We keep getting calls from vacuum labs and pump service people who have KF16 forelines and KF10 gauges, vent valves and leak detectors. Both flanges are 30 mm across and take the same hinged clamp, but the recesses differ, so their ordinary centering rings don't fit. I want one centering ring, with its own seal, that joins a KF16 flange to a KF10 flange in the clamp they already own. Think 5,000 a year, at no more than $4.50 to make.

The fixed sizes are these. The KF16 recess is 17.2 mm across, the KF10 recess 12.2 mm, both 2.5 mm deep. ISO 2861 wants the flange faces 3.9 mm apart when clamped, give or take 0.1. The clamp's groove is 34 mm across at its root, and nothing may touch it. The flanges should line up within 0.5 mm. KF10 pipe is 10 mm inside, so leave at least 9 mm clear all the way through. It must hold 1e-6 mbar, leak less than 1e-8 mbar l/s on a helium check, and survive venting to 1.3 bar absolute. It sees air, nitrogen, argon, helium and pump oil vapour, from 0 °C up to a 120 °C bake-out.

People do the wing nut up by hand, and some lean on it, so extra force mustn't spoil the seal. It mustn't be possible to close the joint with the ring backwards. The ring should stay in one piece when the joint is opened, and a worn seal should be changeable with bare fingers, using a spare from any seal supplier. We're a small turning and rubber shop and we make what we sell, so no bought-in seals. Keep tooling under $3,000, and remember that one person puts these together at a bench.

**Design reasoning**

**Two recesses and one clamp**

The flanges share a rim and a clamp, so only the recesses need adapting. The ring needs a different pilot on each side, a seal between the flat faces, and something that sets the 3.9 mm gap.

Three loads matter. The clamp squeezes the ring axially, by an amount nobody controls. Under vacuum, air presses the flanges together: 0.101 N/mm² on a 24 mm sealing circle is about 46 N, little beside the clamp. During venting, up to 0.3 bar pushes the seal outward.

**Taking the wing nut out of the sealing**

Rubber alone between the faces would be squeezed as hard as the user turns the nut. A metal web 3.9 mm thick between the faces ends the squeeze at a fixed point, and further force goes into metal.

A soft metal seal would stand more heat, but it needs far more force than a hand-closed clamp should have to give, and it is spent after one use. Rubber bonded to the web could not be changed by hand. So the ring is two pieces: a metal carrier and a loose O-ring round its rim.

**Choosing a cord for a 3.9 mm gap**

I aim for 20 to 28% squeeze. Spares must come from any supplier, so the choice is among standard cords. In the inch series, 3.53 mm is thinner than the gap, and 6.99 mm would be squeezed 44%. That leaves 5.33 mm. Metric 5 mm cord is the real rival, but a 4.87 mm cord on a 3.95 mm web gets only 19%, even before stretching thins it.

The bore follows from the flanges. AS568-313, at 16.81 mm, could take a root of 17.65 mm at most, at 5% stretch, and would leave only 0.2 mm of solid metal a side outside the KF16 recess. AS568-315, at 19.99 mm, would stand past the 30 mm flange rims before it was even clamped. AS568-314, 18.42 x 5.33 mm, fits between them.

On an 18.9 mm root it stretches 2.6%. The cord thins to about 5.28 mm, so it stands 0.69 mm proud of each web face, and squeeze at the stop is (5.28 - 3.9) / 5.28 = 26%. The flanges meet rubber first and metal last.

The squeezed rubber has to go somewhere, and outward is free. Its 1,665 mm³ would reach 30.3 mm across with a straight outer wall, and a fully rounded one adds about 0.8 mm. It passes the flange rims by roughly 0.5 mm a side and stays clear of the 34 mm groove.

**Keeping the rubber on the metal**

A plain cylindrical rim would hold the O-ring by friction alone, and it could roll off when the joint is opened. I cut a concave seat of 2.665 mm radius, half the free cord, between two lips 20 mm across. Each lip stands 0.55 mm above the root. Passing one stretches the O-ring 20 / 18.42, or about 9%, which fingers can do and its own weight cannot. The seat also backs the cord against the air's inward push.

The root has a straight band 0.5 mm wide, so its diameter can be gauged. The seat opens to 3.27 mm at the rim, which leaves each lip 0.31 mm thick, or a 0.2 mm land after its 0.1 mm chamfer. There is no knife edge to cut the rubber.

**Pilots and passage**

The pilots are 17 and 12 mm across, with 0.2 mm of play in their recesses. Each is 2.05 mm high, so it stops 0.45 mm short of the recess floor and the web does the stopping. A 17 mm pilot cannot enter a 12.2 mm recess, so a reversed ring cannot be closed up.

Each pilot has an undercut at its foot, 0.5 mm wide and 0.2 mm deep. A plain R0.1 root would take up all the radial play: a sharp-edged recess pushed hard to one side could ride up on it and add up to 0.1 mm at each face, and 3.95 + 2 x 0.1 = 4.15 mm, past the 4.0 mm allowed. The undercut's own R0.1 corner ends 0.1 mm inside the pilot's surface, and still 0.025 mm inside it at the limits, so the flange lands on the flat wherever it sits. The price is a further cut and a wall of 0.8 mm at the foot of the small pilot, which carries none of the clamp's squeeze.

The bore is a straight 10 mm, which leaves a 1 mm wall in the small pilot above its undercut. Opening it to 16 mm inside the large pilot would gain little, since the 10 mm pipe sets the flow, and it would cost another cut. The cost aim settles that.

**Steel for the carrier, FKM for the seal**

The carrier is stainless steel 304. Aluminium would turn faster, but steel flanges would bruise its narrow stop face over repeated use. Brass can give off zinc in a hot vacuum. 316L costs more and gains nothing with these gases.

On the KF16 side the flange bears on a ring only 1.3 mm wide, and its outer part overhangs the seat. The solid metal between the 17.2 mm recess and the 18.9 mm root is 48 mm². Reaching the stop should take about 600 N, an estimate still to be tested. If a user doubles that, the extra 600 N puts 12 MPa on this section, against a yield of about 200 MPa.

The O-ring is FKM, 75 Shore A. Nitrile ages quickly at 120 °C, and silicone lets too much helium through.

**Turning the carrier from bar**

At 5,000 a year, turning from bar needs no special tooling. A cast or sintered blank would need a tool and would still have to be turned on every face that matters. Both pilots, the web, the seat and the bore are cut in one grip, which keeps them concentric. The ring is then parted off and held by its lips while the parted end is faced and chamfered, so the thin pilot is never gripped.

The seat's radius must be larger than the round insert that cuts it, and the undercuts call for a 0.5 mm grooving tool with R0.1 corners, which also takes the finishing cut down each web face. Tumbling breaks the remaining edges. Passivating and washing leave a bare surface, with no plating, thread or blind hole to hold gas.

**Pressing the O-ring here**

Joining cut cord would put a splice across both sealing bands. Injection moulding would add a gate and a dearer tool. I press a loop of cord in a two-plate mould with one cavity. At an estimated 5 minutes a cure, 5,000 rings take about 420 press hours a year, so a second cavity isn't worth its cost.

The mould parts on the equator, a quarter turn of the section away from both sealing bands. The ridge left on the outside is allowed to be 0.06 mm high. Rings are deflashed, post-cured and washed. AS568 limits are closer than ordinary moulding holds, so each ring is gauged.

**Putting it together**

Nothing is bought in but bar and rubber. Check the carrier's lips for burrs and the O-ring for nicks. Stand the carrier on its large pilot and push the O-ring down over the upper lip until it snaps into the seat. Check that the parting line runs level, then seal the ring in a clean bag.

**Check against the brief**

- Recesses: met. The pilots have 0.2 to 0.25 mm of play and do not touch the floors.
- Gap of 3.9 ± 0.1 mm: met once the flanges reach the web, at 3.85 to 3.95 mm. The undercuts hold it there when a flange is pushed to one side. Whether a wing nut done up by hand gives the 600 N or so to get there is to be tested.
- Alignment within 0.5 mm: met. Play and pilot position add up to about 0.28 mm in recesses of nominal size.
- Clear of the 34 mm groove: met. The largest O-ring on the thinnest web reaches about 32 mm, parting ridge included, and about 32.5 mm when hot at 120 °C.
- Opening of 9 mm: met, at 9.95 mm or more.
- Vacuum and helium leak: to be tested. Helium seeps through any rubber in time, so the check must be read promptly. In pure helium the seepage through this FKM would settle at several 1e-7 mbar l/s, over the limit, so the longest spray and reading time must be worked out before release.
- Venting to 1.3 bar absolute: to be tested. The push is 0.12 N per mm of circumference, against a clamp grip of about 8 N per mm on each face. Above 1.5 bar the O-ring would need support outside it.
- 0 to 120 °C: within the rubber's -15 to 150 °C range. Permanent set after repeated bakes is to be tested.
- Overtightening: not shown. Double the closing force puts only 12 MPa in the web, but how hard a leaned-on wing nut squeezes isn't known. That force must be measured, and the bending of the overhanging lips worked out from it.
- Reversal: met. The large pilot would hold the faces 3.9 + 2.05 = 5.95 mm apart, too far for the 5.28 mm cord to touch both.
- Seal stays on and changes by hand: met for a new seal, with a standard size and a stretch of 7 to 10% over the lip across the limits. Whether one that sticks to a flange after bakes stays on is to be tested.
- Gases and oil vapour: met. None of them attacks 304 or FKM.
- Made here and put together by one person: met. The O-ring is the only piece to fit, and it goes on by hand.
- 5,000 a year: about 420 hours on the press; the lathe time is still to be tested.
- $4.50 to make and $3,000 of tooling: not costed. The straight bore, 304 bar, single main grip and one-cavity mould serve them, but material, lathe and press time and the mould have to be priced before release.

The weak spot is the squeeze band. Across the limits it runs from 23 to 29%, passing my 28% aim when a thick cord meets a thin web. That stays open. A web of 3.95 ± 0.03 mm would keep the squeeze between 22 and 28% with the same standard spare, so the web's size and limits must change.

design.py (build123d, millimetres) builds the pieces and their assembly, and ends with product, the parts list, where each made piece names the folder of its shop programs. Its other words: joins: how the copies of a body hold; order: each copy with the way it comes from, and how far; part_of: the larger machine; yearly: how many are made in a year; spec: the ratings, loads, sizes and flows of such a product; tolerances: datums, sizes and fits that matter, by piece.

FILE: design.py
"""KF16 to KF10 adaptive centering ring: a turned carrier with a moulded O-ring round its rim."""
from math import sqrt

from build123d import *


# O-ring, moulded to AS568-314; it seals on both ISO 2861 flange faces
# Drawn as moulded, so it overlaps the seat; fitted, it stretches to 29.5 outside
ORING_ID = 18.42
CORD_D = 5.33
SEAM_R = 0.06  # mould parting line, clear of both sealing bands

# Carrier
HEIGHT = 8
BORE_D = 10  # straight through both pilots
KF10_D = 12  # enters the 12.2 recess of an ISO 2861 KF10 flange
KF16_D = 17  # enters the 17.2 recess of an ISO 2861 KF16 flange
WEB_D = 20
WEB_T = 3.9  # ISO 2861 stop for both flange faces: 26% squeeze on the fitted cord
SEAT_D = 18.9  # root of the seat: stretches the O-ring 2.6%
SEAT_R = CORD_D / 2  # cradles the cord against the air's push
SEAT_FLAT = 0.5  # straight band at the root, where its diameter is gauged
KF10_NECK_D = 11.6  # undercut at the pilot's foot: leaves a 0.8 wall round the bore
KF16_NECK_D = 16.6
UNDERCUT_W = 0.5  # one grooving tool wide
ROOT_R = 0.1  # undercut corners: they end inside the pilot's surface, so the flange lands on the flat
BORE_CHAMFER = 0.2
PILOT_CHAMFER = 0.15
LIP_CHAMFER = 0.1

# Limits and finish
PILOT_UNDER = 0.05
PILOT_POSITION = 0.05
RIM_UNDER = 0.05
SEAT_OVER = 0.05  # with the rim's limit: each lip stands 0.5 high at least and keeps about 0.2 of land
WEB_TOL = 0.05
RA = 0.8

MID_Z = HEIGHT / 2
WEB_BOTTOM = MID_Z - WEB_T / 2
WEB_TOP = MID_Z + WEB_T / 2
SEAT_RISE = sqrt(SEAT_R ** 2 - (SEAT_FLAT / 2) ** 2)  # from the root out to the centre of the seat's arc
ORING_OD = ORING_ID + 2 * CORD_D


def circles(part, *diameters):
    """The part's round edges of these diameters, from the bottom up."""
    edges = part.edges().filter_by(GeomType.CIRCLE)
    return edges.filter_by(lambda edge: round(2 * edge.radius, 2) in diameters).sort_by(Axis.Z)


def make_carrier():
    with BuildPart() as carrier:
        # KF16 pilot, undercut at its foot
        with BuildSketch():
            Circle(KF16_D / 2)
        extrude(amount=WEB_BOTTOM - UNDERCUT_W)
        with BuildSketch(Plane.XY.offset(WEB_BOTTOM - UNDERCUT_W)):
            Circle(KF16_NECK_D / 2)
        extrude(amount=UNDERCUT_W)
        # Web
        with BuildSketch(Plane.XY.offset(WEB_BOTTOM)):
            Circle(WEB_D / 2)
        extrude(amount=WEB_T)
        # KF10 pilot, undercut at its foot
        with BuildSketch(Plane.XY.offset(WEB_TOP)):
            Circle(KF10_NECK_D / 2)
        extrude(amount=UNDERCUT_W)
        with BuildSketch(Plane.XY.offset(WEB_TOP + UNDERCUT_W)):
            Circle(KF10_D / 2)
        extrude(amount=HEIGHT - WEB_TOP - UNDERCUT_W)
        # Gas passage
        Hole(BORE_D / 2)
        # O-ring seat between two lips
        with BuildSketch(Plane.XZ):
            with Locations((SEAT_D / 2 + SEAT_RISE, MID_Z)):
                Circle(SEAT_R)
                Rectangle(2 * SEAT_RISE, HEIGHT, mode=Mode.INTERSECT)
        revolve(axis=Axis.Z, mode=Mode.SUBTRACT)
        # Roots, lead-ins and broken edges
        fillet(circles(carrier, KF10_NECK_D, KF16_NECK_D), ROOT_R)
        ends = circles(carrier, KF10_D, KF16_D)
        chamfer([ends.first, ends.last], PILOT_CHAMFER)
        chamfer(circles(carrier, BORE_D), BORE_CHAMFER)
        lips = circles(carrier, WEB_D)
        chamfer([lips.first, lips.last], LIP_CHAMFER)
    return carrier.part


def make_o_ring():
    with BuildPart() as o_ring:
        with BuildSketch(Plane.XZ):
            with Locations(((ORING_ID + CORD_D) / 2, 0)):
                Circle(CORD_D / 2)
            with Locations((ORING_OD / 2, 0)):
                Circle(SEAM_R)
        revolve(axis=Axis.Z)
    return o_ring.part


if __name__ == "__main__":
    assembly = Compound(children=[
        Location((0, 0, 0)) * make_carrier(),  # Carrier-1
        Location((0, 0, MID_Z)) * make_o_ring(),  # O-ring-1
    ])

STOP_FACE_R = (KF16_D + WEB_D) / 4  # both flanges bear on the web here
LANDS_Z = (WEB_BOTTOM + 2 * LIP_CHAMFER, WEB_TOP - 2 * LIP_CHAMFER)  # on the two lips

product = {
    "name": "KF16 to KF10 adaptive centering ring",
    "yearly": 5000,
    "part_of": "KF vacuum line",
    "pieces": {
        "Carrier": {"folder": "carrier", "material": "stainless steel 304", "finish": "stainless steel"},
        # Brown FKM, 75 Shore A, post-cured and cleaned for vacuum; gauged to bore +-0.25, cord +-0.13
        "O-ring": {"folder": "o_ring", "material": "rubber FKM", "finish": "#63332f rubber"},
    },
    "joins": [["O-ring-1", "Carrier-1", "snap"]],
    "order": [
        {"put": ["Carrier-1"]},
        {"put": ["O-ring-1"], "from": [0, 0, 1], "travel": HEIGHT},
    ],
    "tolerances": {
        "Carrier": {
            "general": "ISO 2768-fK",
            "datums": [[STOP_FACE_R, 0, WEB_BOTTOM], [KF16_D / 2, 0, WEB_BOTTOM / 2]],
            "features": [
                {"at": [KF16_D / 2, 0, WEB_BOTTOM / 2], "size": [-PILOT_UNDER, 0]},
                {"at": [KF10_D / 2, 0, (WEB_TOP + HEIGHT) / 2], "size": [-PILOT_UNDER, 0], "position": PILOT_POSITION},
                {"at": [BORE_D / 2, 0, MID_Z], "size": "JS11", "ra": RA},
                {"at": [STOP_FACE_R, 0, WEB_TOP], "place": WEB_TOL, "ra": RA},
                {"at": [SEAT_D / 2, 0, MID_Z], "size": [0, SEAT_OVER], "ra": RA},
                *[{"at": [WEB_D / 2, 0, z], "size": [-RIM_UNDER, 0]} for z in LANDS_Z],
            ],
        },
    },
    "spec": {
        "size": [ORING_OD + 2 * SEAM_R, ORING_OD + 2 * SEAM_R, HEIGHT],
        "grams": 12.6,
        "mates": [  # an adapter: each side is only one half of the ring named
            ["Carrier-1", "KF10 ring", [0, 0, WEB_TOP], [0, 0, 1]],
            ["Carrier-1", "KF16 ring", [0, 0, WEB_BOTTOM], [0, 0, -1]],
        ],
        "vacuum": ["Carrier-1", "O-ring-1"],  # the O-ring on its inner side only
        "wetted": ["Carrier-1", "O-ring-1"],
        "meets": ["air", "N2", "Ar", "He"],
        "flows": [{"of": "air", "in": [0, 0, WEB_TOP], "out": [0, 0, WEB_BOTTOM], "bore": BORE_D}],
        "mbar": 1e-7,
        "bar": 1.5,  # absolute, so 0.5 across the seal, without an outer ring
        "bake_c": 150,
        "range_c": [-15, 150],
        "celsius": [-15, 150],
    },
}
